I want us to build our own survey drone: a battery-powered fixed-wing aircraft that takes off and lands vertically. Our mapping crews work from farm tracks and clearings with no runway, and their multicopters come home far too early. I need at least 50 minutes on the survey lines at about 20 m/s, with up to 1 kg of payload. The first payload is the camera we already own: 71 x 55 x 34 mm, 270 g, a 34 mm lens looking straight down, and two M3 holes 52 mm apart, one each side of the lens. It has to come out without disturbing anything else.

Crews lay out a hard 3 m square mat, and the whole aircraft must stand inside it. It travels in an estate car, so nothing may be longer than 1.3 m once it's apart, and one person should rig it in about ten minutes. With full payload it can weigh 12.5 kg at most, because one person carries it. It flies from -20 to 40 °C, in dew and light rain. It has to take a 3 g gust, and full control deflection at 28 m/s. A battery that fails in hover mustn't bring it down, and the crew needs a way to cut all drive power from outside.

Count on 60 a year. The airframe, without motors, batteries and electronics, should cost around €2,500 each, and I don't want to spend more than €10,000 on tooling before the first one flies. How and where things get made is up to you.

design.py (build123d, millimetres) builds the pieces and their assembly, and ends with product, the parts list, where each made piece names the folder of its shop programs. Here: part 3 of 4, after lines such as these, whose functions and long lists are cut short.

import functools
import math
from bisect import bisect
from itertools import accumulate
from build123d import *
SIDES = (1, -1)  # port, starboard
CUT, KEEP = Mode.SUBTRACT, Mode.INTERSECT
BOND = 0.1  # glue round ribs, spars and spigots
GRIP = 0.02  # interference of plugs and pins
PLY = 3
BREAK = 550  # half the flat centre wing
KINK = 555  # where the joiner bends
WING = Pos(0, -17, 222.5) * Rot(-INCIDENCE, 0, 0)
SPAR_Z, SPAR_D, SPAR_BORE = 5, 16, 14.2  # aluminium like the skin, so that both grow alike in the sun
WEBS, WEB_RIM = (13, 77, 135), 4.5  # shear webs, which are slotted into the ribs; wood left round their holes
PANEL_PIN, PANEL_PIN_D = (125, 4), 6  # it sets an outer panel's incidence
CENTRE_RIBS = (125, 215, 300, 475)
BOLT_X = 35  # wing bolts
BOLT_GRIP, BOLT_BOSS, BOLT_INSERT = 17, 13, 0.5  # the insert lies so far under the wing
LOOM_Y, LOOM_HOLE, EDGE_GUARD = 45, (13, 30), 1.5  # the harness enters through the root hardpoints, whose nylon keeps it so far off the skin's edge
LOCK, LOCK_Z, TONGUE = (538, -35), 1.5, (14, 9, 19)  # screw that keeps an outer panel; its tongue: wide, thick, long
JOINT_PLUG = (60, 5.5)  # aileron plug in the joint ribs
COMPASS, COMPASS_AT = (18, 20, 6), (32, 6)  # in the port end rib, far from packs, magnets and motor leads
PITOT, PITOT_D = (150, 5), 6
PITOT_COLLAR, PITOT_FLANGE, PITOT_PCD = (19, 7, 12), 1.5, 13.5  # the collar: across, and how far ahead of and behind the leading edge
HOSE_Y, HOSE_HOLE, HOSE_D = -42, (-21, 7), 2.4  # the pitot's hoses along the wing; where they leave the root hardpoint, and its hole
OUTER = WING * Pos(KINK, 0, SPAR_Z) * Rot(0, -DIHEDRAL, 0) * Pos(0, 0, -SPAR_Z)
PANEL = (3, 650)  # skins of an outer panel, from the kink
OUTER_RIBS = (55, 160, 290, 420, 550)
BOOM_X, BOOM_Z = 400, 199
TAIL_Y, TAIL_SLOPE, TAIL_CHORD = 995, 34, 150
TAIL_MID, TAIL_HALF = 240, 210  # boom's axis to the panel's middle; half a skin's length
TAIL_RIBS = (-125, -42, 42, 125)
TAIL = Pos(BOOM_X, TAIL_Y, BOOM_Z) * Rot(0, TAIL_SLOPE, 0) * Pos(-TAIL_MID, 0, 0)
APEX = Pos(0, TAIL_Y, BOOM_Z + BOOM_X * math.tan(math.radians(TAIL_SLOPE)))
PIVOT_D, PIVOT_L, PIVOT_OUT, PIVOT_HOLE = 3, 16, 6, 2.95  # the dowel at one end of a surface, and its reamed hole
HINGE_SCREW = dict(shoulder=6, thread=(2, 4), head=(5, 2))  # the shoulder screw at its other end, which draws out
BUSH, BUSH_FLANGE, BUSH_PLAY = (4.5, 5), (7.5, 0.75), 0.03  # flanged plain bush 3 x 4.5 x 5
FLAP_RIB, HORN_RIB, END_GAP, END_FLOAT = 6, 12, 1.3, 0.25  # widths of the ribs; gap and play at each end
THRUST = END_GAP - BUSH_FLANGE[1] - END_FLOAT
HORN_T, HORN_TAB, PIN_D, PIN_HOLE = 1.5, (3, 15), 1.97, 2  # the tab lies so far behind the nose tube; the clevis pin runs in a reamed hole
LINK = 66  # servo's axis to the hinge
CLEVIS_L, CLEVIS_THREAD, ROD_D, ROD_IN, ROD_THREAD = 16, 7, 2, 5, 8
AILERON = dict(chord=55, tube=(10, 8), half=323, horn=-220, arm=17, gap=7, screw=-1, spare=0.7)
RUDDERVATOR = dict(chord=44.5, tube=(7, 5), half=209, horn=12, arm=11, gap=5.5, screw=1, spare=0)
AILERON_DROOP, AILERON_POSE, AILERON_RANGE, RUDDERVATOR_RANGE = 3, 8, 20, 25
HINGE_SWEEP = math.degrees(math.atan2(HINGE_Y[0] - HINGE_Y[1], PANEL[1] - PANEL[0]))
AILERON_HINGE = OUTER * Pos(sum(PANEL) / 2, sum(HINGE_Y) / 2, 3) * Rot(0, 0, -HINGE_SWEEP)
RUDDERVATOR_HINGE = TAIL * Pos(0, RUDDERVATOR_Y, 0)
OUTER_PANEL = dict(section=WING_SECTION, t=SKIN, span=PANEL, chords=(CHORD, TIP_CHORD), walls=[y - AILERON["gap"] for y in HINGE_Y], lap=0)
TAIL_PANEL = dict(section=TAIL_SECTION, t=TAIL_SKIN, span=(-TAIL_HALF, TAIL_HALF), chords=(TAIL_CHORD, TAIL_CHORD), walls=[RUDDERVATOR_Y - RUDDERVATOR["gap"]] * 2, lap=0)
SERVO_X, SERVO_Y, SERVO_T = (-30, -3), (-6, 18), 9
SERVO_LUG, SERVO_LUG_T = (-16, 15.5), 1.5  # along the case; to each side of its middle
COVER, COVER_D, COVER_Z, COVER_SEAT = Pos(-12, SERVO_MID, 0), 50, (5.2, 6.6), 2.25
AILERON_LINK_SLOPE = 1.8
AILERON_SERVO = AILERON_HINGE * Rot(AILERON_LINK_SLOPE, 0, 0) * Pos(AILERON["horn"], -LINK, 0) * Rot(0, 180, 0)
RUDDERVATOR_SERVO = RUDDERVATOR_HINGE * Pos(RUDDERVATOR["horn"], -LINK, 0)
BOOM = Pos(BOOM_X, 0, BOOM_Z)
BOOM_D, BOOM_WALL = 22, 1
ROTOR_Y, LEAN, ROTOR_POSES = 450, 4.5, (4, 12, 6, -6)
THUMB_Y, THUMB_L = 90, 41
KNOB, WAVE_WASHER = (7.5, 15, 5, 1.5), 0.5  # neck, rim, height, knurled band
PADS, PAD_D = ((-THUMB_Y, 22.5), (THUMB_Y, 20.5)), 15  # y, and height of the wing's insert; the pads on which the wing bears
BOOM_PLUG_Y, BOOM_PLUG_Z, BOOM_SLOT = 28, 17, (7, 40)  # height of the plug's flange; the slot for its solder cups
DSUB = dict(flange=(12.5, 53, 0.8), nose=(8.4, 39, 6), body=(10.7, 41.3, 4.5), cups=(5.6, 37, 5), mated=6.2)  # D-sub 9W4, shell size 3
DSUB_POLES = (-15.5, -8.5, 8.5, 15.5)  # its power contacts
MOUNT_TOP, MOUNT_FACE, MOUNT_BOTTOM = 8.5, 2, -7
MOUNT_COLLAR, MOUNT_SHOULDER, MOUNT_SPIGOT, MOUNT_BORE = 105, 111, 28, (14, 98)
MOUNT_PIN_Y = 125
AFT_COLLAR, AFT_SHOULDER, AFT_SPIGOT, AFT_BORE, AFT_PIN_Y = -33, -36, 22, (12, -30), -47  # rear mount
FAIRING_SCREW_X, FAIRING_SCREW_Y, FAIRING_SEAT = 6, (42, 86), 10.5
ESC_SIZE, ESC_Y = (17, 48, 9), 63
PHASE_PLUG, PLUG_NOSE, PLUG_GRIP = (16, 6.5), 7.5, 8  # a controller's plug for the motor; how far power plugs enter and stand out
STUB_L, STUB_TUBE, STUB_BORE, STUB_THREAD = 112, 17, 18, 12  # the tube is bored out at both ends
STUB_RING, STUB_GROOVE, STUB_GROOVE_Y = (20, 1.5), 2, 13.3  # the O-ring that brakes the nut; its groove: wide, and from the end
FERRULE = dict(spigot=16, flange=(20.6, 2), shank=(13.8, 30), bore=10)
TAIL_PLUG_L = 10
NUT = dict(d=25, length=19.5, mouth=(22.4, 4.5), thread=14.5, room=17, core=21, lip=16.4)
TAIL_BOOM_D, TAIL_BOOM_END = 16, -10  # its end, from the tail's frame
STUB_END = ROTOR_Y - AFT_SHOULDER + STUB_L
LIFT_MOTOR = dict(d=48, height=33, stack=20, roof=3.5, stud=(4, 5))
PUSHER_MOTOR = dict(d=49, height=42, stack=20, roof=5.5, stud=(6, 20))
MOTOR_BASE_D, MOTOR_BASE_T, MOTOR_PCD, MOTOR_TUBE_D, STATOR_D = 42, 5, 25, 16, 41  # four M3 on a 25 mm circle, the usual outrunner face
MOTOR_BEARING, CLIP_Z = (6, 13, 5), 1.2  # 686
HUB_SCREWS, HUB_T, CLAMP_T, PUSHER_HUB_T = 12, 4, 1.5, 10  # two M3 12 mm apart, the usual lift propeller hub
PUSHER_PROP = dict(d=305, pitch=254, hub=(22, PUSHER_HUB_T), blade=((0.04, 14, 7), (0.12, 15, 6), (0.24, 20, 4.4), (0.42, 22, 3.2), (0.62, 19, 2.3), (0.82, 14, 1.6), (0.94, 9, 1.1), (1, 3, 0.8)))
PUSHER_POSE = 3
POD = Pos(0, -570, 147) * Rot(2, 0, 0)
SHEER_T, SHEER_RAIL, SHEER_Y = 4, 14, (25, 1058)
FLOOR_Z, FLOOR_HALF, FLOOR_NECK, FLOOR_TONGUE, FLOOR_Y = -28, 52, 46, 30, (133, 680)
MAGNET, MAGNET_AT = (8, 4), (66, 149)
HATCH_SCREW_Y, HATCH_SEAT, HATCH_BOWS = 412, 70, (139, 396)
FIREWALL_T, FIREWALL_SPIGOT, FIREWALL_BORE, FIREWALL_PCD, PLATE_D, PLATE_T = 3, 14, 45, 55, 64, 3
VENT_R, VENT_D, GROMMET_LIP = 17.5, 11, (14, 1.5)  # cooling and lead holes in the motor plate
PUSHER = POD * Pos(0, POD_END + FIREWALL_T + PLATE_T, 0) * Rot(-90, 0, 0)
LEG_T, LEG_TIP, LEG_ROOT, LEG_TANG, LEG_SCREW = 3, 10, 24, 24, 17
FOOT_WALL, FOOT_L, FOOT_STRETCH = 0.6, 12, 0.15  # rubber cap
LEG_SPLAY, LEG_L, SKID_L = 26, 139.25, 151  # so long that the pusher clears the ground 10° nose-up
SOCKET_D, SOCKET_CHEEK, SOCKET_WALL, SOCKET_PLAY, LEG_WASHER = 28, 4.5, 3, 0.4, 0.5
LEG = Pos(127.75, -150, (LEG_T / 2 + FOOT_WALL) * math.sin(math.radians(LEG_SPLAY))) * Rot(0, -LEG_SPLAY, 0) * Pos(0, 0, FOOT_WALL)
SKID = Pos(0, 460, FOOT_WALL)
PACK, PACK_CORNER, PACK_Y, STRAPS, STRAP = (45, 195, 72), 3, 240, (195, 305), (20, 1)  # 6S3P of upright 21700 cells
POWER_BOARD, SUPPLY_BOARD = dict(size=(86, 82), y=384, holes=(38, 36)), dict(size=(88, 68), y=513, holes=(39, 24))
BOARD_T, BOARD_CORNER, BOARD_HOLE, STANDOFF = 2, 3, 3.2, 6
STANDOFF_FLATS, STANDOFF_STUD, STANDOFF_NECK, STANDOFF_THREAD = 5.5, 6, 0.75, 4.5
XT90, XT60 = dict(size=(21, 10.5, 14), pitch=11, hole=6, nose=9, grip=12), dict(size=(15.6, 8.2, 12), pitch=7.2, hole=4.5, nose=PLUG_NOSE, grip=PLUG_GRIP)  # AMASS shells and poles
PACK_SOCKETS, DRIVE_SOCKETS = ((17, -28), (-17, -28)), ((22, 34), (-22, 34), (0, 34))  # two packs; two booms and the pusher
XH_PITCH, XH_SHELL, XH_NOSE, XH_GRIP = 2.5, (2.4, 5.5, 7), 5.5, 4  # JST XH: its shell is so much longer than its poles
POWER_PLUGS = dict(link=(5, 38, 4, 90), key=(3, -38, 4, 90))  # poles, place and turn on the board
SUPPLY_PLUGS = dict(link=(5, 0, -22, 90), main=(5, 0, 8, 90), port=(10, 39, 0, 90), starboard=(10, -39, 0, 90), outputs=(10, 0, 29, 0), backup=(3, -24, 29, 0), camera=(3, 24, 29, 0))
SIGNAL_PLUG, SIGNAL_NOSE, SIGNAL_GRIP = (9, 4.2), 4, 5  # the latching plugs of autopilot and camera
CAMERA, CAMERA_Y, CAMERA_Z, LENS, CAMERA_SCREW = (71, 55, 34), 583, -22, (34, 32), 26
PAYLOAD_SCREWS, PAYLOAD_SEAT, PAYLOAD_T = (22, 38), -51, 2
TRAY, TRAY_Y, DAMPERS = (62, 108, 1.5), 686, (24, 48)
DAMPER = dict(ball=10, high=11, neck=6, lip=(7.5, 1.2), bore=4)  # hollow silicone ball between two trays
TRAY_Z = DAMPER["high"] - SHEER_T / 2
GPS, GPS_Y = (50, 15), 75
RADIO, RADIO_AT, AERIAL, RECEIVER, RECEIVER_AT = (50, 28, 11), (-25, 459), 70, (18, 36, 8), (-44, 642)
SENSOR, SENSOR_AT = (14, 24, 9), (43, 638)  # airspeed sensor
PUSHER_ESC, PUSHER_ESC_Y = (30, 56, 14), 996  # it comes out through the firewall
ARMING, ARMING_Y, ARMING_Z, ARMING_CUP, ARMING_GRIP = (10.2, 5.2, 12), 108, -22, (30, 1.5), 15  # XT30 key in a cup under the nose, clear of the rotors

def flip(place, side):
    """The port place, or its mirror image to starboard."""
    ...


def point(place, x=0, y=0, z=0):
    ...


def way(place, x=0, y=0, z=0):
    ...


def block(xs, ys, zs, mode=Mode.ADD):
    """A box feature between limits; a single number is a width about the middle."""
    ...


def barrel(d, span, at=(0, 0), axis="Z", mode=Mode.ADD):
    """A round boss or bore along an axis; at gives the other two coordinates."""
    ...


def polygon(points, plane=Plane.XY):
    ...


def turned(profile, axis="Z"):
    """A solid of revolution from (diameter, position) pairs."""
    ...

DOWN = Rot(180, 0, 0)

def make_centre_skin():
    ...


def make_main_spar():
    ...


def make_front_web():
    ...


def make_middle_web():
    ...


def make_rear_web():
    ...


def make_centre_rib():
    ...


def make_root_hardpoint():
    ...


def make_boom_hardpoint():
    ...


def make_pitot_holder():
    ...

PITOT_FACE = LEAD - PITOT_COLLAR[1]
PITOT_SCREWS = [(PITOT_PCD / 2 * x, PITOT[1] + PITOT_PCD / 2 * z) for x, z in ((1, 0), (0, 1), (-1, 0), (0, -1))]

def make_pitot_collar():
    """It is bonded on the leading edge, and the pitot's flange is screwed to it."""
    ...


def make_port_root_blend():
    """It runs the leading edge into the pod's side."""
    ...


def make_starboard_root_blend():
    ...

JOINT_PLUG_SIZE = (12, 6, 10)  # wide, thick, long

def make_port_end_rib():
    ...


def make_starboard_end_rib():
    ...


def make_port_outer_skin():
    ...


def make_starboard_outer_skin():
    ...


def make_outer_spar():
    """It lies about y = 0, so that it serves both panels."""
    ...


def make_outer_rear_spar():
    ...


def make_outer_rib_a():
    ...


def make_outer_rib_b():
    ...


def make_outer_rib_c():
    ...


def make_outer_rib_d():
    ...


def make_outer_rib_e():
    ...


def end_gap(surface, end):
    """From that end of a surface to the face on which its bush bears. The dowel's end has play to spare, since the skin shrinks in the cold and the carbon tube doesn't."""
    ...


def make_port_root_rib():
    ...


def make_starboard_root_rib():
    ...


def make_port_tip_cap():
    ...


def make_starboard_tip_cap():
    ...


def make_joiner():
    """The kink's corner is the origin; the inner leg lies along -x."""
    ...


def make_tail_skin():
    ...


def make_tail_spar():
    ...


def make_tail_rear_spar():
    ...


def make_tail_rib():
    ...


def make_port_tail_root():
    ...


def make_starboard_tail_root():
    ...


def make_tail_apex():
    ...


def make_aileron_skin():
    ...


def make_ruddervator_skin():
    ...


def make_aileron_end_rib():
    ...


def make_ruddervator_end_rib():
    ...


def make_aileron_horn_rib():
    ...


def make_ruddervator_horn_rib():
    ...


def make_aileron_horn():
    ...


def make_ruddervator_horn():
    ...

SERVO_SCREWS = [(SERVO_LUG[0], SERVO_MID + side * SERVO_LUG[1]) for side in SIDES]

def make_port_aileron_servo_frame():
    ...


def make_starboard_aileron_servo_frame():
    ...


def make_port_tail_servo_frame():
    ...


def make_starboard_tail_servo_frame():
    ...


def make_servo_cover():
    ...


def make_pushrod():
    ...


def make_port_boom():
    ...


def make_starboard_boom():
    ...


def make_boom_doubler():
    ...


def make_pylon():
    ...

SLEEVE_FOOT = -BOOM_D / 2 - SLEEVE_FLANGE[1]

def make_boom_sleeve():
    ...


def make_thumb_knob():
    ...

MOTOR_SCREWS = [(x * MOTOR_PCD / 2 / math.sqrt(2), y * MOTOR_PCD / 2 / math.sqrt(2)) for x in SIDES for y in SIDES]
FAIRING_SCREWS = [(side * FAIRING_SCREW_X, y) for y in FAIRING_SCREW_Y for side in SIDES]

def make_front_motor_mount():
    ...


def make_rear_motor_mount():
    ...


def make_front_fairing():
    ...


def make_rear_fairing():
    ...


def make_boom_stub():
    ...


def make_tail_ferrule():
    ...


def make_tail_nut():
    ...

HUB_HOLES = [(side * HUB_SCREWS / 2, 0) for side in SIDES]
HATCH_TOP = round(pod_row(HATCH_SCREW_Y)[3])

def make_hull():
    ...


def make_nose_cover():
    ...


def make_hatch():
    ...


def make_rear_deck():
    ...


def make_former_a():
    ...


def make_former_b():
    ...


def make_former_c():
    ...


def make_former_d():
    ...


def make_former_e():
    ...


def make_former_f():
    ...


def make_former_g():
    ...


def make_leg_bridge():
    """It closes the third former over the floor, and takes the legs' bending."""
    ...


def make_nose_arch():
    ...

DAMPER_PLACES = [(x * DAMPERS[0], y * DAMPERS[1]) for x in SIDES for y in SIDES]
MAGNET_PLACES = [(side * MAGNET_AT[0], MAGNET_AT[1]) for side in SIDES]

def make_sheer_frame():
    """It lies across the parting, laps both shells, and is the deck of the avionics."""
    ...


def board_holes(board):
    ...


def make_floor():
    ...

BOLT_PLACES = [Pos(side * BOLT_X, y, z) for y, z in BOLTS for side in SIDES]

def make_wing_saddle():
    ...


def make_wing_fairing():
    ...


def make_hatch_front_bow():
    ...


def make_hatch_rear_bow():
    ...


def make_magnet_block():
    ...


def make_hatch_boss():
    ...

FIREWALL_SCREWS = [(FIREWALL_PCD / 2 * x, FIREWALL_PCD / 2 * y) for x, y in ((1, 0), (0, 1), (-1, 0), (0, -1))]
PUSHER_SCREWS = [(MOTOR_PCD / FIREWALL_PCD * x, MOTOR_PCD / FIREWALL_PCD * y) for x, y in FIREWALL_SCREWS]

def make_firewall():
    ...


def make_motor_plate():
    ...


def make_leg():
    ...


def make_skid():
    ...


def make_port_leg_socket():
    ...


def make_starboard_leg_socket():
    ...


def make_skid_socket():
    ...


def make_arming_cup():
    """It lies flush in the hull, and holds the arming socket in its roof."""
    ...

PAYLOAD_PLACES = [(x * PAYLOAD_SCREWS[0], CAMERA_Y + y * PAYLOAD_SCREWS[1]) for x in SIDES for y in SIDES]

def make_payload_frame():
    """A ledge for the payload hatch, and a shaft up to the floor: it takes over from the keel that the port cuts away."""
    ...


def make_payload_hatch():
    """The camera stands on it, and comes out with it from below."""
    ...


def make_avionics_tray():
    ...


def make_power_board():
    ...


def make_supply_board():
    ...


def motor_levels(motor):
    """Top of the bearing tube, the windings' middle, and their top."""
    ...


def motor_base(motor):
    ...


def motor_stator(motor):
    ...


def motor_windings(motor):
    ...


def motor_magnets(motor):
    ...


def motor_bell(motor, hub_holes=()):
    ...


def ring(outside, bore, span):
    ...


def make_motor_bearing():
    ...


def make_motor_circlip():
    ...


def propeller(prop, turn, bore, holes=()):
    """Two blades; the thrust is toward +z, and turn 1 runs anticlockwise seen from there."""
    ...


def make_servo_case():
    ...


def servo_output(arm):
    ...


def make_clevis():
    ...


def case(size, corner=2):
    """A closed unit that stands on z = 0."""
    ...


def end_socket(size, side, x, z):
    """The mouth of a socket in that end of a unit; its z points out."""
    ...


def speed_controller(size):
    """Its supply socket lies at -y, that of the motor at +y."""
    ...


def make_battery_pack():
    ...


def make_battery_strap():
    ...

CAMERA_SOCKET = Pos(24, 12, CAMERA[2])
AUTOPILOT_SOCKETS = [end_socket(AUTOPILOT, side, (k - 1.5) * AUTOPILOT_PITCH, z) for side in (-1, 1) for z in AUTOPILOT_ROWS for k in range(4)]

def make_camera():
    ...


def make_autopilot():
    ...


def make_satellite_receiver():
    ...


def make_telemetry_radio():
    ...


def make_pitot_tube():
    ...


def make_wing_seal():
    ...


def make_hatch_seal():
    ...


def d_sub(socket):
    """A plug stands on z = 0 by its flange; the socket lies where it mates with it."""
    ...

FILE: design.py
def make_hinge_bush():
    """Its flange stands on z = 0."""
    with BuildPart() as bush:
        barrel(BUSH[0] + 2 * GRIP, (BUSH_FLANGE[1] - BUSH[1], 0))
        chamfer(bush.edges().group_by(Axis.Z)[0], 0.3)
        barrel(BUSH_FLANGE[0], (0, BUSH_FLANGE[1]))
        barrel(PIVOT_D + BUSH_PLAY, (-BUSH[1], BUSH[1]), mode=CUT)
    return bush.part


def make_hinge_screw():
    """Its shoulder bears on z = 0."""
    long, (d, thread), (across, high) = HINGE_SCREW["shoulder"], HINGE_SCREW["thread"], HINGE_SCREW["head"]
    with BuildPart() as piece:
        add(turned([(0, -thread), (0.76 * d, -thread), (d, 0.12 * d - thread), (d, 0), (PIVOT_D, 0), (PIVOT_D, long), (across, long), (across, long + high), (0, long + high)]))
        with BuildSketch(Plane.XY.offset(long + high)):
            RegularPolygon(1, 6, major_radius=False)
        extrude(amount=-0.7 * high, mode=CUT)
    return piece.part


def socket_shell(size, deep):
    """A keyed socket that opens upward."""
    wide, thick, high = size
    with BuildPart() as socket:
        block(wide, thick, (0, high))
        add(keyed_nose(wide - 2, thick - 2, (high - deep, high)), mode=CUT)
    return socket.part


def keyed_nose(wide, thick, span):
    with BuildPart() as nose:
        block(wide, thick, span)
        chamfer(nose.edges().filter_by(Axis.Z).group_by(Axis.X)[0], thick / 4)
    return nose.part

def plug_shell(size, deep, grip, play=-GRIP / 2):
    """The plug for that socket, where it sits in it."""
    wide, thick, high = size
    shoulder = high + max(2 * play, 0)
    with BuildPart() as plug:
        block(wide, thick, (shoulder, shoulder + grip))
        add(keyed_nose(wide - 2 - 2 * play, thick - 2 - 2 * play, (high - deep + 0.5, shoulder)))
    return plug.part


def round_socket(d, long, nose):
    """A keyed round socket whose mouth lies on z = 0."""
    with BuildPart() as socket:
        barrel(d, (0, long))
        barrel(nose + 0.3, (0, 7.5), mode=CUT)
        block((nose / 2 - 0.85, nose / 2 + 0.5), 2, (0, 7.5))
    return socket.part


def round_plug(d, long, nose):
    with BuildPart() as plug:
        barrel(nose, (0, 7))
        chamfer(plug.edges().group_by(Axis.Z)[-1], 0.6)
        block((nose / 2 - 1, nose), 2.3, (0, 7), CUT)
        barrel(d, (-long, 0))
    return plug.part


def make_foot_cap():
    with BuildPart() as cap:
        for grow, mode in ((FOOT_WALL, Mode.ADD), (-FOOT_STRETCH, CUT)):
            with BuildSketch(Plane.YZ):
                with Locations((0, LEG_TIP / 2)):
                    Circle(LEG_TIP / 2 + grow)
                    Rectangle(LEG_TIP + 2 * grow, FOOT_L - LEG_TIP / 2, align=(Align.CENTER, Align.MIN))
            extrude(amount=LEG_T / 2 + grow, both=True, mode=mode)
    return cap.part


def make_lead_grommet():
    with BuildPart() as sleeve:
        barrel(VENT_D + 0.5, (-PLATE_T, 0))
        barrel(GROMMET_LIP[0], (-PLATE_T - GROMMET_LIP[1], -PLATE_T))
        barrel(7, (-10, 0), mode=CUT)
    return sleeve.part


def make_damper():
    """It stands on the lower tray, and its necks are buttoned through both."""
    ball, high, neck, (lip, tip), t = DAMPER["ball"], DAMPER["high"], DAMPER["neck"] + 2 * GRIP, DAMPER["lip"], TRAY[2]
    half = [(DAMPER["bore"], 1.2), (DAMPER["bore"], -t - tip), (neck, -t - tip), (lip, -t), (neck, -t), (neck, 0), (lip, 0), (lip, 1.2)]
    with BuildPart() as damper:
        with BuildSketch(Plane.XZ):
            with BuildLine():
                for side in SIDES:
                    Polyline(*((d / 2, high / 2 + side * (z - high / 2)) for d, z in half))
                for d, crown in ((lip, ball), (DAMPER["bore"], ball - 2)):
                    ThreePointArc((d / 2, 1.2), (crown / 2, high / 2), (d / 2, high - 1.2))
            make_face()
        revolve(axis=Axis.Z)
    return damper.part


def hexagon(flats, span):
    extrude(polygon([(flats / math.sqrt(3) * math.cos(k * math.pi / 3), flats / math.sqrt(3) * math.sin(k * math.pi / 3)) for k in range(6)], Plane.XY.offset(span[0])), span[1] - span[0], (0, 0, 1))


def make_standoff():
    with BuildPart() as post:
        barrel(1.18 * STANDOFF_FLATS, (0, STANDOFF))
        chamfer(post.edges().filter_by(GeomType.CIRCLE), 0.08 * STANDOFF_FLATS)
        with BuildSketch():
            RegularPolygon(STANDOFF_FLATS / 2, 6, major_radius=False, rotation=30)
        extrude(amount=STANDOFF, mode=KEEP)
        barrel(2.35, (-STANDOFF_NECK, 0))
        barrel(3, (-STANDOFF_STUD, -STANDOFF_NECK))
        chamfer(post.edges().group_by(Axis.Z)[0], 0.3)
        barrel(3, (STANDOFF - STANDOFF_THREAD, STANDOFF), mode=CUT)
    return post.part


HEADS = {"ISO4762": {3: (5.5, 3), 4: (7, 4)}, "ISO7380": {2.5: (4.7, 1.4), 3: (5.7, 1.65), 5: (9.5, 2.75)}, "ISO7045": {2: (4, 1.6)}}
NUTS = {2: (4, 1.6), 3: (5.5, 2.4)}  # across flats, height
LOCK_NUTS = {6: (10, 5.2, 7)}  # across flats, hexagon, height


def screw(standard, d, length):
    across, high = HEADS[standard][d]
    crown = {"ISO4762": [(across, high - 0.3), (across - 0.6, high)], "ISO7380": [(across, 0.15 * high), (0.9 * across, 0.4 * high), (0.7 * across, 0.75 * high), (0.45 * across, high)], "ISO7045": [(across, 0.45 * high), (0.6 * across, high)]}[standard]
    with BuildPart() as piece:
        add(turned([(0, -length), (0.76 * d, -length), (d, 0.12 * d - length), (d, 0), (across, 0), *crown, (0, high)]))
        with BuildSketch(Plane.XY.offset(high)):
            RegularPolygon(0.3 * d if standard != "ISO4762" else 0.4 * d, 6, major_radius=False)
        extrude(amount=-0.55 * high, mode=CUT)
    return piece.part


def countersunk_screw(length):
    """ISO 10642, M3; the top of its head lies on z = 0."""
    with BuildPart() as piece:
        add(turned([(0, -length), (2.4, -length), (3, 0.3 - length), (3, -1.86), (6.72, 0), (0, 0)]))
        with BuildSketch():
            RegularPolygon(1, 6, major_radius=False)
        extrude(amount=-1.1, mode=CUT)
    return piece.part


def lock_nut(d):
    flats, body, high = LOCK_NUTS[d]
    with BuildPart() as nut:
        hexagon(flats, (0, body))
        barrel(0.92 * flats, (0, high))
        barrel(d, (0, high), mode=CUT)
    return nut.part


def plain_nut(d):
    flats, high = NUTS[d]
    with BuildPart() as nut:
        hexagon(flats, (0, high))
        barrel(d, (0, high), mode=CUT)
    return nut.part


def insert(d, length):
    return ring(d + 1, d, (-length, 0))


def o_ring(bore, cord):
    with BuildPart() as piece:
        Torus((bore + cord) / 2, cord / 2)
    return piece.part


def pin(d, span):
    with BuildPart() as piece:
        barrel(d, span)
        chamfer(piece.edges().filter_by(GeomType.CIRCLE), min(d / 10, 0.5))
    return piece.part


# ======== Places
def both(place):
    return [flip(place, side) for side in SIDES]


def end_for_end(place):
    """Both places of a piece that serves starboard when it is turned round."""
    return [place, flip(place, -1) * HALF_TURN]


ALONG_X, ALONG_Y, HALF_TURN, OVER = Rot(0, 90, 0), Rot(-90, 0, 0), Rot(0, 0, 180), Rot(0, 180, 0)
ROTORS = {"front port rotor": (1, -1), "front starboard rotor": (-1, -1), "rear port rotor": (1, 1), "rear starboard rotor": (-1, 1)}
MOUNTS = [flip(BOOM * Rot(0, LEAN, 0), side) * Pos(0, end * ROTOR_Y, 0) * Rot(0, 0, 180 * (end > 0)) for side, end in ROTORS.values()]
LIFT_BELLS = [mount * Pos(0, 0, MOUNT_FACE) * DOWN * Rot(0, 0, pose) for mount, pose in zip(MOUNTS, ROTOR_POSES)]
LIFT_BASES = [mount * Pos(0, 0, MOUNT_FACE) * DOWN * Rot(0, 0, 45) for mount in MOUNTS]
LIFT_HUBS = [bell * Pos(0, 0, LIFT_MOTOR["height"]) for bell in LIFT_BELLS]
LIFT_PROPS = [hub * Pos(0, 0, HUB_T / 2) * DOWN for hub in LIFT_HUBS]
PUSHER_HUB = PUSHER * Pos(0, 0, PUSHER_MOTOR["height"])
LEAD_BUSH = PUSHER * Rot(0, 0, -45) * Pos(VENT_R, 0, 0)
KNOBS = [place for y, _ in PADS for place in both(BOOM * Pos(0, y, SLEEVE_FOOT - WAVE_WASHER))]
STUBS = both(BOOM * Rot(0, LEAN, 0) * Pos(0, ROTOR_Y - AFT_SHOULDER, 0))
FERRULES = both(BOOM * Pos(0, STUB_END, 0))
TAIL_BOOM = (STUB_END + FERRULE["flange"][1] + BOND, TAIL_Y + TAIL_BOOM_END - BOND)
FEET = [*both(LEG), SKID]
FEET_SCREWS = [flip(leg * Pos(LEG_T / 2 + SOCKET_CHEEK + LEG_WASHER, 0, length + LEG_SCREW) * ALONG_X, side) for leg, length, side in ((LEG, LEG_L, 1), (LEG, LEG_L, -1), (SKID, SKID_L, 1))]
PAYLOAD = POD * Pos(0, CAMERA_Y, CAMERA_Z)
PAYLOAD_SEATS = [POD * Pos(*at, PAYLOAD_SEAT) * DOWN for at in PAYLOAD_PLACES]
TRAY_AT = POD * Pos(0, TRAY_Y, TRAY_Z)
AUTOPILOT_AT = TRAY_AT * Pos(0, 0, TRAY[2])
BOARD_TOPS = [POD * Pos(0, board["y"], FLOOR_Z + STANDOFF + BOARD_T) for board in (POWER_BOARD, SUPPLY_BOARD)]
BOARD_SCREWS = [top * Pos(*at) for top, board in zip(BOARD_TOPS, (POWER_BOARD, SUPPLY_BOARD)) for at in board_holes(board)]
PACK_PLUGS, DRIVE_PLUGS = ([BOARD_TOPS[0] * Pos(*at) for at in places] for places in (PACK_SOCKETS, DRIVE_SOCKETS))
SIGNAL_PLUGS = [*(AUTOPILOT_AT * place for place in AUTOPILOT_SOCKETS[:9]), PAYLOAD * CAMERA_SOCKET]
CONTROLLERS = [*((mount * Pos(0, ESC_Y, MOUNT_FACE) * DOWN, ESC_SIZE) for mount in MOUNTS), (POD * Pos(0, PUSHER_ESC_Y, SHEER_T / 2), PUSHER_ESC)]
SUPPLY_ENDS, PHASE_ENDS = ([place * end_socket(size, side, 0, size[2] / 2) for place, size in CONTROLLERS] for side in (-1, 1))
ARMING_AT = POD * Pos(0, ARMING_Y, ARMING_Z + ARMING[2]) * DOWN
BOOM_PLUGS = both(BOOM * Pos(0, BOOM_PLUG_Y, BOOM_PLUG_Z))
PITOT_SEATS = [WING * Pos(PITOT[0] + x, PITOT_FACE, z) * Rot(90, 0, 0) for x, z in PITOT_SCREWS]
JOINT_SOCKET = WING * Pos(BREAK - JOINT_PLUG_SIZE[2], *JOINT_PLUG) * ALONG_X * Rot(0, 0, 90)
TAIL_PLUG = BOOM * Pos(0, STUB_END - FERRULE["spigot"], 0) * Rot(90, 0, 0)


def control(name, surface, hinge, servo, side, turn, slope, over):
    """The places of a control surface and its linkage; turn lifts the trailing edge. Arm and horn are parallel and equally long."""
    flap, twin = hinge * Rot(turn, 0, 0), side < 0
    horn_at = flap * Pos(surface["horn"], 0, 0) * over
    arm = servo * over * Rot(turn - slope, 0, 0) * over
    ends = [point(place, z=surface["arm"]) for place in (arm, horn_at)]
    rod = Location((ends[0] + ends[1]) / 2, (hinge * Rot(slope, 0, 0)).orientation)
    clevises = [rod * Pos(0, -LINK / 2, 0), rod * Pos(0, LINK / 2, 0) * HALF_TURN]
    there = lambda place, spin=Location(): flip(place, side) * (spin if twin else Location())
    tips = [there(flap, OVER) * spin * Pos(surface["half"], 0, 0) for spin in (Location(), OVER)]  # outboard, inboard
    return dict(name=name, surface=surface, flap=there(flap, OVER), horn=there(horn_at), arm=there(arm, HALF_TURN), case=there(servo, OVER), servo=there(servo),
                cover=there(servo * COVER, HALF_TURN), rod=there(rod), clevises=[there(c) for c in clevises], axis=way(there(hinge), x=1),
                screws=[there(servo * Pos(*at, 0)) for at in SERVO_SCREWS], ends=tips, screwed=tips[surface["screw"] < 0], pinned=tips[surface["screw"] > 0])


AILERONS = [control(f"{name} aileron", AILERON, AILERON_HINGE, AILERON_SERVO, side, side * AILERON_POSE - AILERON_DROOP, AILERON_LINK_SLOPE, OVER) for name, side in zip(("port", "starboard"), SIDES)]
RUDDERVATORS = [control(f"{name} ruddervator", RUDDERVATOR, RUDDERVATOR_HINGE, RUDDERVATOR_SERVO, side, 0, 0, Location()) for name, side in zip(("port", "starboard"), SIDES)]
CONTROLS = AILERONS + RUDDERVATORS


def flap_tube(surface):
    half = surface["half"] - FLAP_RIB - BOND / 2
    return ring(*surface["tube"], (-half, half))


def board_plug(board, name):
    """The place of an XH socket on the power (0) or the supply (1) board."""
    _, x, y, turn = (POWER_PLUGS, SUPPLY_PLUGS)[board][name]
    return BOARD_TOPS[board] * Pos(x, y, 0) * Rot(0, 0, turn)


def xh_places(poles):
    return [board_plug(board, name) for board, plugs in enumerate((POWER_PLUGS, SUPPLY_PLUGS)) for name, (count, *_) in plugs.items() if count == poles]


def xh_shell(poles):
    return (XH_PITCH * poles + XH_SHELL[0], *XH_SHELL[1:])


def bearing_places(base, motor):
    return [base * Pos(0, 0, z) for z in (2, motor_levels(motor)[0] - MOTOR_BEARING[2])]


def lay(piece, places):
    return [place * piece for place in places]


# ======== Electrics
# Pack rail, 18 to 25.2 V: two 6S3P packs of 135 A, whose protection acts on charging only > 10 AWG > XT90 inputs of the power board > an ideal diode for each > shunts.
#   The drives take 70 A in hover, 145 A in the worst transition (full payload, 18 V) and 241 A with all five at their peak. One pack alone carries a hover, and the autopilot eases the pusher above 130 A.
# Motor rail: shunts > two banks of MOSFETs in series > three XT60 outputs. The arming key closes only their gate circuits; it is the stop, and pulled out it cuts all five drives.
#   The control receiver opens both banks too, by the middle pole of the key's plug, but only on a clear command and never for a lost link.
#   Each boom output > a 14 AWG pair for each controller, by two 60 A contacts of the boom's plug > 60 A controller > three phases (36 A, 49 A peak).
#   Pusher output > 12 AWG > 60 A controller > three phases (45 A peak). The motors are sensorless and brake electrically.
#   The motor rail has no fuse, which would drop the aircraft: the controllers limit their own current.
# Link: shunts > 7 A fuse > supply board, with the current signal. That board makes three rails, and hands the autopilot's outputs on to the wing:
#   main, 5 V 3 A > autopilot's first input, and the camera behind a 1.1 A resettable fuse;
#   backup, 5 V 1 A, stepped down from the servo rail > autopilot's second input;
#   servos, 7.4 V 5 A > a 1.1 A resettable fuse for each of the four servos (1.2 A at stall).
# The autopilot feeds satellite receiver, compass, airspeed sensor and both radios from current-limited 5 V ports.
# Its outputs: 1 to 4 lift controllers and 5, 6 ruddervators, by the booms' plugs; 7, 8 ailerons, by the joint plugs; 9 the camera's shutter; 10 pusher controller.
# Signal looms of up to ten cores are drawn as one lead or as three, and the servos' inline plugs are left out
def cable(d, colour, *corners):
    """A lead through corners, each rounded to a little over three diameters."""
    through = [(corners[0], (corners[1] - corners[0]).normalized())]
    for a, b, c in zip(corners, corners[1:], corners[2:]):
        come, go = (b - a).normalized(), (c - b).normalized()
        half = math.radians(come.get_angle(go)) / 2
        reach = max(3.3 * d * math.tan(half), 1)
        through += [(b - come * reach, come), (b + go * reach, go)]
        if half > 0.4:
            through.insert(-1, (b + (go - come).normalized() * reach * math.tan(half / 2), (come + go).normalized()))
    through.append((corners[-1], (corners[-1] - corners[-2]).normalized()))
    return {"d": d, "finish": f"{colour} rubber", "through": [["airframe", [round(v, 2) for v in p], [round(v, 4) for v in t]] for p, t in through]}


def three_cores(*corners, d=1.1):
    """Minus, plus and signal, side by side round one way."""
    ways = [(b - a).normalized() for a, b in zip(corners, corners[1:])]
    sides = [Plane(corners[0], z_dir=ways[0]).x_dir]
    for come, go in zip(ways, ways[1:]):
        sides.append(sides[-1] - (come + go) * (sides[-1].dot(go) / (1 + come.dot(go))))
    leads = []
    for k, colour in enumerate(("brown", "red", "orange")):
        offs = [side.rotate(Axis((0, 0, 0), along), 120 * k) * (0.6 * d) for side, along in zip(sides, ways)]
        leads.append(cable(d, colour, *(p + (a + b) / 2 for p, a, b in zip(corners, [offs[0], *offs], [*offs, offs[-1]]))))
    return leads


def path(place, *points, side=1):
    return [point(flip(place, side), side * x, y, z) for x, y, z in points]


POLES = ((1, "red"), (-1, "black"))


def rising(plug, level, x=0, y=0, high=XH_SHELL[2] + XH_GRIP):
    """From the back of a plug on a board, straight up to that level of the pod."""
    return path(plug, (x, y, high), (x, y, level - FLOOR_Z - STANDOFF - BOARD_T))


def arriving(socket, reach=10):
    """Straight into the back of a signal plug."""
    return path(socket, (0, 0, SIGNAL_GRIP + reach), (0, 0, SIGNAL_GRIP))


def pod_leads():
    leads, (to_receiver, backup, main, to_sensor, to_radio, outputs, _, to_satellite, to_pusher, camera) = [], SIGNAL_PLUGS
    for pole, colour in POLES:
        for plug, (x, _) in zip(PACK_PLUGS, PACK_SOCKETS):
            leads.append(cable(5.5, colour, *path(POD, (x + pole * XT90["pitch"] / 2, PACK_Y + PACK[1] / 2, 25)), *rising(plug, 25, pole * XT90["pitch"] / 2, high=XT90["size"][2] + XT90["grip"])[::-1]))
        x, apart = pole * XT60["pitch"] / 2, 2.2 * pole  # the pusher's pair runs beside the camera, and under the avionics deck
        leads.append(cable(4, colour, *rising(DRIVE_PLUGS[2], 15, x, high=XT60["size"][2] + XT60["grip"]), *path(POD, (apart - 50, 485, 8), (apart - 50, 560, 8), (apart - 48, 605, -12), (apart - 37, 660, -12), (apart - 20, 790, -12)),
                           *path(SUPPLY_ENDS[4], (x, 0, 70), (x, 0, PLUG_GRIP))))
        leads.append(cable(1.3, colour, *rising(board_plug(0, "key"), 10, pole * XH_PITCH), *path(POD, (pole - 54, 345, 10), (pole - 54, 136, 10), (2.5 * pole, ARMING_Y, 10), (2.5 * pole, ARMING_Y, ARMING_Z + ARMING[2]))))
    for k in (-1, 0, 1):  # the pusher's phases
        x, y, _ = point(Rot(0, 0, 120 * k + 30), 1.75)
        leads.append(cable(3, "black", *path(PHASE_ENDS[4], (4.5 * k, 0, PLUG_GRIP), (4.5 * k, 0, PLUG_GRIP + 6)), *path(LEAD_BUSH, (x, y, -14), (x, y, 0), (x - 0.8, y, MOTOR_BASE_T + 0.8))))
    on_deck = lambda at, size: path(POD, *((at[0], y, SHEER_T / 2 + size[2] / 2) for y in (at[1] - size[1] / 2, 614)))
    radio = path(POD, *((RADIO_AT[0] - 20, RADIO_AT[1], z) for z in (FLOOR_Z + RADIO[2], 20)), (-46, 600, 20))
    rim = GPS[0] / 2 / math.sqrt(2)
    leads.append(cable(1.3, "white", *rising(board_plug(0, "key"), 14), *path(POD, (-59, 420, 14), (-59, 596, 10), (-50, 612, 6), (-50, RECEIVER_AT[1] - RECEIVER[1] / 2, 6))))  # the radio's stop
    return [*leads, cable(2, "white", *arriving(to_pusher, 15)[::-1], *path(SUPPLY_ENDS[4], (0, -2, 150), (0, -2, PLUG_GRIP))),
            *three_cores(*rising(board_plug(0, "link"), 8), *rising(board_plug(1, "link"), 8)[::-1], d=1.7),
            *three_cores(*rising(board_plug(1, "main"), 16), *arriving(main), d=1.4), *three_cores(*rising(board_plug(1, "backup"), 16), *arriving(backup)),
            cable(3.4, "grey", *rising(board_plug(1, "outputs"), 22), *arriving(outputs)),
            *three_cores(*rising(board_plug(1, "camera"), 22), *path(POD, (14, 560, 22), (14, 616, 22), (24, 616, 22)), *arriving(camera, 5)),  # with slack to lower the camera
            *three_cores(*on_deck(RECEIVER_AT, RECEIVER), *arriving(to_receiver, 22)), *three_cores(*on_deck(SENSOR_AT, SENSOR), *arriving(to_sensor, 22)), *three_cores(*radio, *arriving(to_radio)),
            *three_cores(*path(POD, (rim, GPS_Y + rim, 8), (54, 134, 12), (54, 600, 18)), *arriving(to_satellite))]


def wing_leads():
    """The drives' plugs are pulled under the hatch; the other looms have slack to lift the wing and reach theirs."""
    leads, cups = [], BOOM_PLUG_Z + DSUB["mated"] + 2 * DSUB["flange"][2] + DSUB["body"][2] + DSUB["cups"][2] / 2
    for k in SIDES:  # pitot and static hoses
        apart, (x, y) = k * (HOSE_D / 2 + 0.2), SENSOR_AT
        in_wing = ((PITOT[0] + apart, -62), (PITOT[0] + apart, HOSE_Y + apart), (100, HOSE_Y + apart), (BOLT_X, HOSE_HOLE[0] + apart))
        leads.append(cable(HOSE_D, "white", *path(WING, *((*p, PITOT[1]) for p in in_wing), (*in_wing[-1], -26)), *path(POD, (48 + apart, 565, 25), (x + 2 * apart, y, 25), (x + 2 * apart, y, SHEER_T / 2 + SENSOR[2]))))
    for side, drive, hand in zip(SIDES, DRIVE_PLUGS, ("port", "starboard")):
        rise = lambda y, low: path(WING, (BOLT_X - 2, LOOM_Y + y, low), (BOLT_X - 2, LOOM_Y + y, 6), (CENTRE_RIBS[2] + 10, LOOM_Y + y, 6), side=side)
        past_socket = lambda y, end: path(BOOM, (-35, BOOM_PLUG_Y + y, cups), (end, BOOM_PLUG_Y + y, cups), side=side)
        for y, (pole, colour) in zip(DSUB_POLES, (*POLES[::-1], *POLES)):
            x, behind = pole * XT60["pitch"] / 2, math.copysign(1.7, y)
            up = rising(drive, 27 - behind, x, behind, XT60["size"][2] + XT60["grip"])
            leads.append(cable(3.2, colour, *up, up[-1] + way(POD, y=1) * 125, *rise(0.6 * y, -23 - behind), *past_socket(y, -DSUB["cups"][0] / 2)))
        leads.append(cable(3, "grey", *rising(board_plug(1, hand), 17, -5), *rise(0, -35), *past_socket(0, -DSUB["cups"][0] / 2)))
        leads += three_cores(*rising(board_plug(1, hand), 14, 5), *rise(12.5, -37), *past_socket(21.3, 35), *path(WING, (CENTRE_RIBS[3] - 10, *JOINT_PLUG), (BREAK - JOINT_PLUG_SIZE[2], *JOINT_PLUG), side=side))
        if side > 0:
            leads += three_cores(*arriving(SIGNAL_PLUGS[6])[::-1], *path(POD, (20, 605, 27)), *rise(-12.5, -26), *past_socket(-21.3, 35), *path(WING, (CENTRE_RIBS[3] - 10, *COMPASS_AT), (BREAK - COMPASS[0] - 2, *COMPASS_AT)))
        servo_end = ((-26, -18, 1.5), (-26, SERVO_Y[0], 1.8))
        leads += three_cores(*path(WING, (BREAK + JOINT_PLUG_SIZE[2], *JOINT_PLUG), (BREAK + 28, JOINT_PLUG[0], 6.5), side=side), *path(AILERON_SERVO, (30, -18, -3), *servo_end, side=side))
        leads += three_cores(*path(BOOM, (0, STUB_END - FERRULE["spigot"] + TAIL_PLUG_L, 0), side=side), *path(TAIL, (TAIL_MID, 8, 0), (190, 8, 0), (150, -22, 0), side=side),
                            *path(RUDDERVATOR_SERVO, (25, -17, 0), *servo_end, side=side))
    return leads


def boom_leads():
    leads, cups, spigot = [], BOOM_PLUG_Z - DSUB["body"][2] - DSUB["cups"][2], MOUNT_SHOULDER + 50
    supply, phases, level = ESC_Y + ESC_SIZE[1] / 2 + PLUG_GRIP, ESC_Y - ESC_SIZE[1] / 2 - PLUG_GRIP, MOUNT_FACE - ESC_SIZE[2] / 2
    past = lambda end, x, z: [(x, end * (THUMB_Y + y), z) for y in (-12, 12)]  # beside a sleeve
    for (side, end), mount in zip(ROTORS.values(), MOUNTS):
        for y, (pole, colour) in zip(DSUB_POLES[2:], POLES):
            drop = [(0, BOOM_PLUG_Y + end * y, cups), (1.8 * pole, BOOM_PLUG_Y + end * y, -3.4)]
            leads.append(cable(3.2, colour, *path(BOOM, *drop, *past(end, 5.5 * pole, -3), side=side), *path(mount, *((-end * side * 3.4 * pole, y, level) for y in (spigot, supply)))))
        drop = [(0, BOOM_PLUG_Y + end * 2, cups), (2, BOOM_PLUG_Y + end * 2, 1.5)]
        leads.append(cable(1.6, "white", *path(BOOM, *drop, *past(end, 5.5, 2), side=side), *path(mount, (0, spigot, 0), (0, supply, 0))))
        leads += [cable(2.8, "black", *path(mount, (3 * k, phases, -1.5), (3 * k, 21, -1), (2.8 * k + 0.7, 17, MOUNT_FACE - MOTOR_BASE_T - 0.8))) for k in (-1, 0, 1)]
        if end > 0:  # the tail's lead climbs over the rear motor, under the fairing; its sleeve against chafing is left out
            over = ((spigot, 4.6), (104.5, 4.6), (96, 10), (42, 10), (36.5, 11.4), (-29, 11.4), (-33, 3.6), (-60, 3.6))
            leads += three_cores(*path(BOOM, (0, BOOM_PLUG_Y, cups), (-1.5, BOOM_PLUG_Y, 3), *past(1, -5.5, 3), side=side), *path(mount, *((0, y, z) for y, z in over)),
                                *path(BOOM, (0, STUB_END - 60, 0), (0, STUB_END - FERRULE["spigot"] - TAIL_PLUG_L, 0), side=side))
    return leads


if __name__ == "__main__":
    assembly = Compound(children=[
        # pod
        POD * make_hull(),  # Hull-1
        POD * make_nose_cover(),  # Nose cover-1
        POD * make_hatch(),  # Hatch-1
        POD * make_rear_deck(),  # Rear deck-1
        POD * make_wing_saddle(),  # Wing saddle-1
        POD * make_wing_seal(),  # Wing seal-1
        POD * make_hatch_seal(),  # Hatch seal-1
        POD * make_wing_fairing(),  # Wing fairing-1
        POD * make_former_a(),  # Former A-1
        POD * make_former_b(),  # Former B-1
        POD * make_former_c(),  # Former C-1
        POD * make_former_d(),  # Former D-1
        POD * make_former_e(),  # Former E-1
        POD * make_former_f(),  # Former F-1
        POD * make_former_g(),  # Former G-1
        POD * make_leg_bridge(),  # Leg bridge-1
        POD * make_nose_arch(),  # Nose arch-1
        POD * make_sheer_frame(),  # Sheer frame-1
        POD * make_floor(),  # Floor-1
        POD * make_firewall(),  # Firewall-1
        POD * make_hatch_front_bow(),  # Hatch front bow-1
        POD * make_hatch_rear_bow(),  # Hatch rear bow-1
        POD * make_hatch_boss(),  # Hatch boss-1
        *lay(make_magnet_block(), [POD * Pos(*at, SHEER_T / 2) for at in MAGNET_PLACES]),  # Magnet block
        *lay(pin(MAGNET[0], (0, MAGNET[1])), [POD * Pos(*at, SHEER_T / 2 - z) for z in (MAGNET[1], 0) for at in MAGNET_PLACES]),  # Hatch magnet
        POD * Pos(0, HATCH_SCREW_Y, HATCH_TOP - 1) * screw("ISO7380", 3, 12),  # Hatch screw-1
        *lay(insert(3, 6), [POD * Pos(0, HATCH_SCREW_Y, HATCH_SEAT), *(PUSHER * Pos(*at, -PLATE_T) for at in FIREWALL_SCREWS), *(seat * Pos(0, 0, -PAYLOAD_T) for seat in PAYLOAD_SEATS)]),  # Insert M3
        *lay(insert(5, 8), [*(place * Pos(0, 0, -BOLT_INSERT) for place in BOLT_PLACES), *(place for y, z in PADS for place in both(BOOM * Pos(0, y, z) * DOWN))]),  # Insert M5
        *lay(screw("ISO7380", 5, 25), [place * Pos(0, 0, BOLT_GRIP) for place in BOLT_PLACES]),  # Wing bolt
        # legs
        LEG * make_port_leg_socket(),  # Port leg socket-1
        flip(LEG, -1) * make_starboard_leg_socket(),  # Starboard leg socket-1
        SKID * make_skid_socket(),  # Skid socket-1
        *lay(make_leg(), FEET[:2]),  # Leg
        SKID * make_skid(),  # Skid-1
        *lay(make_foot_cap(), FEET),  # Foot cap
        *lay(ring(7, 3.2, (0, LEG_WASHER)), [place * Pos(0, 0, -LEG_WASHER) for place in FEET_SCREWS]),  # Leg washer
        *lay(screw("ISO7380", 3, 8), FEET_SCREWS),  # Leg screw
        # equipment
        *lay(make_battery_pack(), both(POD * Pos(PACK[0] / 2 + 0.1, PACK_Y, FLOOR_Z))),  # Battery pack
        *lay(make_battery_strap(), [POD * Pos(0, y, FLOOR_Z) for y in STRAPS]),  # Battery strap
        BOARD_TOPS[0] * Pos(0, 0, -BOARD_T) * make_power_board(),  # Power board-1
        BOARD_TOPS[1] * Pos(0, 0, -BOARD_T) * make_supply_board(),  # Supply board-1
        *lay(make_standoff(), [place * Pos(0, 0, -BOARD_T - STANDOFF) for place in BOARD_SCREWS]),  # Standoff
        *lay(screw("ISO7380", 3, 6), BOARD_SCREWS),  # Board screw
        *lay(plain_nut(3), [place * Pos(0, 0, -BOARD_T - STANDOFF - PLY) * DOWN for place in BOARD_SCREWS]),  # Standoff nut
        *lay(socket_shell(XT90["size"], XT90["nose"]), PACK_PLUGS),  # Pack socket
        *lay(plug_shell(XT90["size"], XT90["nose"], XT90["grip"]), PACK_PLUGS),  # Pack plug
        *lay(socket_shell(XT60["size"], PLUG_NOSE), DRIVE_PLUGS),  # Drive socket
        *lay(plug_shell(XT60["size"], PLUG_NOSE, PLUG_GRIP), DRIVE_PLUGS),  # Drive plug
        *lay(socket_shell(xh_shell(3), XH_NOSE), xh_places(3)),  # Three-pole socket
        *lay(plug_shell(xh_shell(3), XH_NOSE, XH_GRIP), xh_places(3)),  # Three-pole plug
        *lay(socket_shell(xh_shell(5), XH_NOSE), xh_places(5)),  # Five-pole socket
        *lay(plug_shell(xh_shell(5), XH_NOSE, XH_GRIP), xh_places(5)),  # Five-pole plug
        *lay(socket_shell(xh_shell(10), XH_NOSE), xh_places(10)),  # Ten-pole socket
        *lay(plug_shell(xh_shell(10), XH_NOSE, XH_GRIP), xh_places(10)),  # Ten-pole plug
        *lay(plug_shell((*SIGNAL_PLUG, 0), SIGNAL_NOSE, SIGNAL_GRIP), SIGNAL_PLUGS),  # Signal plug
        *lay(plug_shell((*XT60["size"][:2], 0), PLUG_NOSE, PLUG_GRIP), SUPPLY_ENDS),  # Controller plug
        *lay(plug_shell((*PHASE_PLUG, 0), PLUG_NOSE, PLUG_GRIP), PHASE_ENDS),  # Phase plug
        POD * make_arming_cup(),  # Arming cup-1
        ARMING_AT * socket_shell(ARMING, 7),  # Arming socket-1
        ARMING_AT * plug_shell(ARMING, 7, ARMING_GRIP),  # Arming key-1
        POD * make_payload_frame(),  # Payload frame-1
        POD * make_payload_hatch(),  # Payload hatch-1
        *lay(screw("ISO7380", 3, 8), PAYLOAD_SEATS),  # Payload screw
        PAYLOAD * make_camera(),  # Survey camera-1
        *lay(screw("ISO7380", 3, 6), both(PAYLOAD * Pos(CAMERA_SCREW, 0, -PAYLOAD_T) * DOWN)),  # Camera screw
        *lay(make_avionics_tray(), [TRAY_AT * Pos(0, 0, -DAMPER["high"] - TRAY[2]), TRAY_AT]),  # Avionics tray
        *lay(make_damper(), [TRAY_AT * Pos(*at, -DAMPER["high"]) for at in DAMPER_PLACES]),  # Damper
        AUTOPILOT_AT * make_autopilot(),  # Autopilot-1
        POD * Pos(0, GPS_Y, SHEER_T / 2) * make_satellite_receiver(),  # Satellite receiver-1
        POD * Pos(*RADIO_AT, FLOOR_Z) * make_telemetry_radio(),  # Telemetry radio-1
        POD * Pos(*RECEIVER_AT, SHEER_T / 2) * case(RECEIVER),  # Control receiver-1
        POD * Pos(*SENSOR_AT, SHEER_T / 2) * case(SENSOR),  # Airspeed sensor-1
        # pusher
        CONTROLLERS[4][0] * speed_controller(PUSHER_ESC),  # Pusher controller-1
        PUSHER * make_motor_plate(),  # Motor plate-1
        LEAD_BUSH * make_lead_grommet(),  # Lead grommet-1
        *lay(screw("ISO7380", 3, 8), [PUSHER * Pos(*at) for at in FIREWALL_SCREWS]),  # Plate screw
        PUSHER * motor_base(PUSHER_MOTOR),  # Pusher motor base-1
        PUSHER * motor_stator(PUSHER_MOTOR),  # Pusher motor stator-1
        PUSHER * motor_windings(PUSHER_MOTOR),  # Pusher motor windings-1
        *lay(make_motor_bearing(), bearing_places(PUSHER, PUSHER_MOTOR)),  # Pusher motor bearing
        PUSHER * motor_bell(PUSHER_MOTOR),  # Pusher motor bell-1
        PUSHER * motor_magnets(PUSHER_MOTOR),  # Pusher motor magnets-1
        PUSHER * make_motor_circlip(),  # Pusher motor circlip-1

        *lay(screw("ISO4762", 3, 8), [PUSHER * Pos(*at, -PLATE_T) * DOWN for at in PUSHER_SCREWS]),  # Motor screw
        PUSHER_HUB * Pos(0, 0, PUSHER_HUB_T / 2) * Rot(0, 0, 90 - PUSHER_POSE) * DOWN * propeller(PUSHER_PROP, -1, PUSHER_MOTOR["stud"][0] + 0.1),  # Pusher propeller-1
        PUSHER_HUB * Pos(0, 0, PUSHER_HUB_T) * ring(12, 6.4, (0, 1.6)),  # Propeller washer-1
        PUSHER_HUB * Pos(0, 0, PUSHER_HUB_T + 1.6) * lock_nut(6),  # Propeller nut-1
        # centre wing
        WING * make_centre_skin(),  # Centre skin-1
        WING * Pos(0, 0, SPAR_Z) * make_main_spar(),  # Main spar-1
        WING * make_front_web(),  # Front web-1
        WING * make_middle_web(),  # Middle web-1
        WING * make_rear_web(),  # Rear web-1
        *lay(make_centre_rib(), [place for x in CENTRE_RIBS for place in both(WING * Pos(x, 0, 0))]),  # Centre rib
        *lay(make_root_hardpoint(), both(WING * Pos(BOLT_X, 0, 0))),  # Root hardpoint
        *lay(make_boom_hardpoint(), both(WING * Pos(BOOM_X, 0, 0))),  # Boom hardpoint
        WING * make_port_end_rib(),  # Port end rib-1
        WING * make_starboard_end_rib(),  # Starboard end rib-1
        WING * make_port_root_blend(),  # Port root blend-1
        WING * make_starboard_root_blend(),  # Starboard root blend-1
        WING * Pos(BREAK - 2 - COMPASS[0] / 2, COMPASS_AT[0], COMPASS_AT[1] - COMPASS[2] / 2) * case(COMPASS, 1),  # Compass-1
        WING * Pos(PITOT[0], 0, 0) * make_pitot_holder(),  # Pitot holder-1
        WING * Pos(PITOT[0], 0, 0) * make_pitot_collar(),  # Pitot collar-1
        WING * Pos(PITOT[0], 0, PITOT[1]) * make_pitot_tube(),  # Pitot tube-1
        *lay(screw("ISO7045", 2, 5), [seat * Pos(0, 0, PITOT_FLANGE) for seat in PITOT_SEATS]),  # Pitot screw
        *lay(d_sub(socket=True), BOOM_PLUGS),  # Boom socket
        *lay(socket_shell(JOINT_PLUG_SIZE, 6), both(JOINT_SOCKET)),  # Joint socket
        # outer panels
        OUTER * make_port_outer_skin(),  # Port outer skin-1
        flip(OUTER, -1) * make_starboard_outer_skin(),  # Starboard outer skin-1
        OUTER * make_port_root_rib(),  # Port root rib-1
        flip(OUTER, -1) * make_starboard_root_rib(),  # Starboard root rib-1
        OUTER * make_port_tip_cap(),  # Port tip cap-1
        flip(OUTER, -1) * make_starboard_tip_cap(),  # Starboard tip cap-1
        *lay(make_joiner(), end_for_end(WING * Pos(KINK, 0, SPAR_Z))),  # Joiner
        *lay(make_outer_spar(), end_for_end(OUTER * Pos(0, WEBS[0], 0))),  # Outer spar
        *lay(make_outer_rear_spar(), end_for_end(OUTER * Pos(sum(PANEL) / 2, sum(OUTER_PANEL["walls"]) / 2, 0) * Rot(0, 0, -HINGE_SWEEP) * Pos(0, -PLY / 2, 0))),  # Outer rear spar
        *lay(make_outer_rib_a(), both(OUTER * Pos(OUTER_RIBS[0], 0, 0))),  # Outer rib A
        *lay(make_outer_rib_b(), both(OUTER * Pos(OUTER_RIBS[1], 0, 0))),  # Outer rib B
        *lay(make_outer_rib_c(), both(OUTER * Pos(OUTER_RIBS[2], 0, 0))),  # Outer rib C
        *lay(make_outer_rib_d(), both(OUTER * Pos(OUTER_RIBS[3], 0, 0))),  # Outer rib D
        *lay(make_outer_rib_e(), both(OUTER * Pos(OUTER_RIBS[4], 0, 0))),  # Outer rib E
        *lay(pin(PANEL_PIN_D, (0, 30)), both(WING * Pos(BREAK - 18, *PANEL_PIN) * ALONG_X)),  # Locating pin
        *lay(plug_shell(JOINT_PLUG_SIZE, 6, JOINT_PLUG_SIZE[2], BOND), both(JOINT_SOCKET)),  # Joint plug
        *lay(insert(4, 8), both(WING * Pos(*LOCK, LOCK_Z) * DOWN)),  # Insert M4
        *lay(screw("ISO4762", 4, 10), both(WING * Pos(*LOCK, LOCK_Z - 3) * DOWN)),  # Panel screw
        # tail
        *lay(make_tail_skin(), both(TAIL)),  # Tail skin
        *lay(make_tail_rib(), [panel * Pos(side * x, 0, 0) for side, panel in zip(SIDES, both(TAIL)) for x in TAIL_RIBS]),  # Tail rib
        *lay(make_tail_spar(), both(TAIL)),  # Tail spar
        *lay(make_tail_rear_spar(), both(TAIL * Pos(0, TAIL_PANEL["walls"][0] - PLY / 2, 0))),  # Tail rear spar
        TAIL * make_port_tail_root(),  # Port tail root-1
        flip(TAIL, -1) * make_starboard_tail_root(),  # Starboard tail root-1
        APEX * make_tail_apex(),  # Tail apex-1
        # control surfaces
        *lay(make_aileron_skin(), [c["flap"] for c in AILERONS]),  # Aileron skin
        *lay(flap_tube(AILERON), [c["flap"] * ALONG_X for c in AILERONS]),  # Aileron tube
        *lay(make_aileron_end_rib(), [end for c in AILERONS for end in c["ends"]]),  # Aileron end rib
        *lay(make_aileron_horn_rib(), [c["horn"] for c in AILERONS]),  # Aileron horn rib
        *lay(make_aileron_horn(), [c["horn"] for c in AILERONS]),  # Aileron horn
        *lay(make_ruddervator_skin(), [c["flap"] for c in RUDDERVATORS]),  # Ruddervator skin
        *lay(flap_tube(RUDDERVATOR), [c["flap"] * ALONG_X for c in RUDDERVATORS]),  # Ruddervator tube
        *lay(make_ruddervator_end_rib(), [end for c in RUDDERVATORS for end in c["ends"]]),  # Ruddervator end rib
        *lay(make_ruddervator_horn_rib(), [c["horn"] for c in RUDDERVATORS]),  # Ruddervator horn rib
        *lay(make_ruddervator_horn(), [c["horn"] for c in RUDDERVATORS]),  # Ruddervator horn
        *lay(pin(PIVOT_D, (0, PIVOT_L)), [c["pinned"] * Pos(PIVOT_OUT - PIVOT_L, 0, 0) * ALONG_X for c in CONTROLS]),  # Pivot pin
        *lay(make_hinge_screw(), [c["screwed"] * Pos(THRUST, 0, 0) * ALONG_X for c in CONTROLS]),  # Hinge screw
        *lay(make_hinge_bush(), [place * Pos(end_gap(c["surface"], end), 0, 0) * OVER * ALONG_X for c in CONTROLS for end, place in zip(SIDES, c["ends"])]),  # Hinge bush
        AILERONS[0]["servo"] * make_port_aileron_servo_frame(),  # Port aileron servo frame-1
        AILERONS[1]["servo"] * make_starboard_aileron_servo_frame(),  # Starboard aileron servo frame-1
        RUDDERVATORS[0]["servo"] * make_port_tail_servo_frame(),  # Port tail servo frame-1
        RUDDERVATORS[1]["servo"] * make_starboard_tail_servo_frame(),  # Starboard tail servo frame-1
        *lay(make_servo_case(), [c["case"] for c in AILERONS]),  # Aileron servo
        *lay(servo_output(AILERON["arm"]), [c["arm"] for c in AILERONS]),  # Aileron servo arm
        *lay(make_servo_case(), [c["case"] for c in RUDDERVATORS]),  # Tail servo
        *lay(servo_output(RUDDERVATOR["arm"]), [c["arm"] for c in RUDDERVATORS]),  # Tail servo arm
        *lay(make_servo_cover(), [c["cover"] for c in CONTROLS]),  # Servo cover
        *lay(insert(2, 3), [*(at * Pos(0, 0, -SERVO_LUG_T / 2) for c in CONTROLS for at in c["screws"]), *(c["screwed"] * Pos(THRUST, 0, 0) * ALONG_X for c in CONTROLS), *PITOT_SEATS]),  # Insert M2
        *lay(screw("ISO7045", 2, 6), [at * Pos(0, 0, COVER_SEAT) for c in CONTROLS for at in c["screws"]]),  # Servo screw
        *lay(make_pushrod(), [c["rod"] for c in CONTROLS]),  # Pushrod
        *lay(make_clevis(), [at for c in CONTROLS for at in c["clevises"]]),  # Clevis
        *lay(plain_nut(ROD_D), [at * Pos(0, CLEVIS_L, 0) * ALONG_Y for c in CONTROLS for at in c["clevises"]]),  # Clevis nut
        *lay(pin(PIN_D, (0, 4)), [at * Pos(-2, 0, 0) * ALONG_X for c in CONTROLS for at in c["clevises"]]),  # Clevis pin
        # booms
        BOOM * make_port_boom(),  # Port boom-1
        flip(BOOM, -1) * make_starboard_boom(),  # Starboard boom-1
        *lay(make_boom_doubler(), both(BOOM)),  # Boom doubler
        *lay(make_pylon(), both(BOOM)),  # Pylon
        *lay(make_boom_sleeve(), [place for y, _ in PADS for place in both(BOOM * Pos(0, y, 0))]),  # Boom sleeve
        *lay(ring(10, 5.3, (0, WAVE_WASHER)), KNOBS),  # Thumb washer
        *lay(make_thumb_knob(), KNOBS),  # Thumb knob
        *lay(pin(5, (-THUMB_L - KNOB[2], 0)), [place * Pos(0, 0, THUMB_L) for place in KNOBS]),  # Thumb stud
        *lay(d_sub(socket=False), BOOM_PLUGS),  # Boom plug
        *lay(make_front_motor_mount(), MOUNTS[:2]),  # Front motor mount
        *lay(make_rear_motor_mount(), MOUNTS[2:]),  # Rear motor mount
        *lay(screw("ISO7380", 3, 4), [mount * Pos(0, MOUNT_PIN_Y, -BOOM_D / 2) * DOWN for mount in MOUNTS]),  # Boom screw
        *lay(screw("ISO7380", 3, 5), [mount * Pos(0, AFT_PIN_Y, -BOOM_D / 2) * DOWN for mount in MOUNTS[2:]]),  # Stub screw
        *lay(make_front_fairing(), MOUNTS[:2]),  # Front fairing
        *lay(make_rear_fairing(), MOUNTS[2:]),  # Rear fairing
        *lay(screw("ISO7380", 2.5, 8), [mount * Pos(*at, FAIRING_SEAT) for mount in MOUNTS for at in FAIRING_SCREWS]),  # Fairing screw
        *lay(speed_controller(ESC_SIZE), [place for place, _ in CONTROLLERS[:4]]),  # Lift controller
        *lay(make_boom_stub(), STUBS),  # Boom stub
        *lay(o_ring(*STUB_RING), [place * Pos(0, -STUB_GROOVE_Y, 0) * ALONG_Y for place in FERRULES]),  # Stub ring
        *lay(round_socket(STUB_BORE - BOND, TAIL_PLUG_L, 7), both(TAIL_PLUG)),  # Tail socket
        *lay(round_plug(FERRULE["bore"] - BOND, TAIL_PLUG_L, 7), both(TAIL_PLUG)),  # Tail plug
        *lay(make_tail_ferrule(), FERRULES),  # Tail ferrule
        *lay(make_tail_nut(), [place * Pos(0, FERRULE["flange"][1] - NUT["room"], 0) for place in FERRULES]),  # Tail nut
        *lay(ring(TAIL_BOOM_D, 14, TAIL_BOOM), both(BOOM * ALONG_Y)),  # Tail boom
        # lift drives
        *lay(motor_base(LIFT_MOTOR), LIFT_BASES),  # Lift motor base
        *lay(motor_stator(LIFT_MOTOR), LIFT_BASES),  # Lift motor stator
        *lay(motor_windings(LIFT_MOTOR), LIFT_BASES),  # Lift motor windings
        *lay(make_motor_bearing(), [place for base in LIFT_BASES for place in bearing_places(base, LIFT_MOTOR)]),  # Lift motor bearing
        *lay(motor_bell(LIFT_MOTOR, HUB_HOLES), LIFT_BELLS),  # Lift motor bell
        *lay(motor_magnets(LIFT_MOTOR), LIFT_BELLS),  # Lift motor magnets
        *lay(make_motor_circlip(), LIFT_BELLS),  # Lift motor circlip
        *lay(countersunk_screw(10), [mount * Pos(*at, MOUNT_TOP) for mount in MOUNTS[:2] for at in MOTOR_SCREWS]),  # Front motor screw
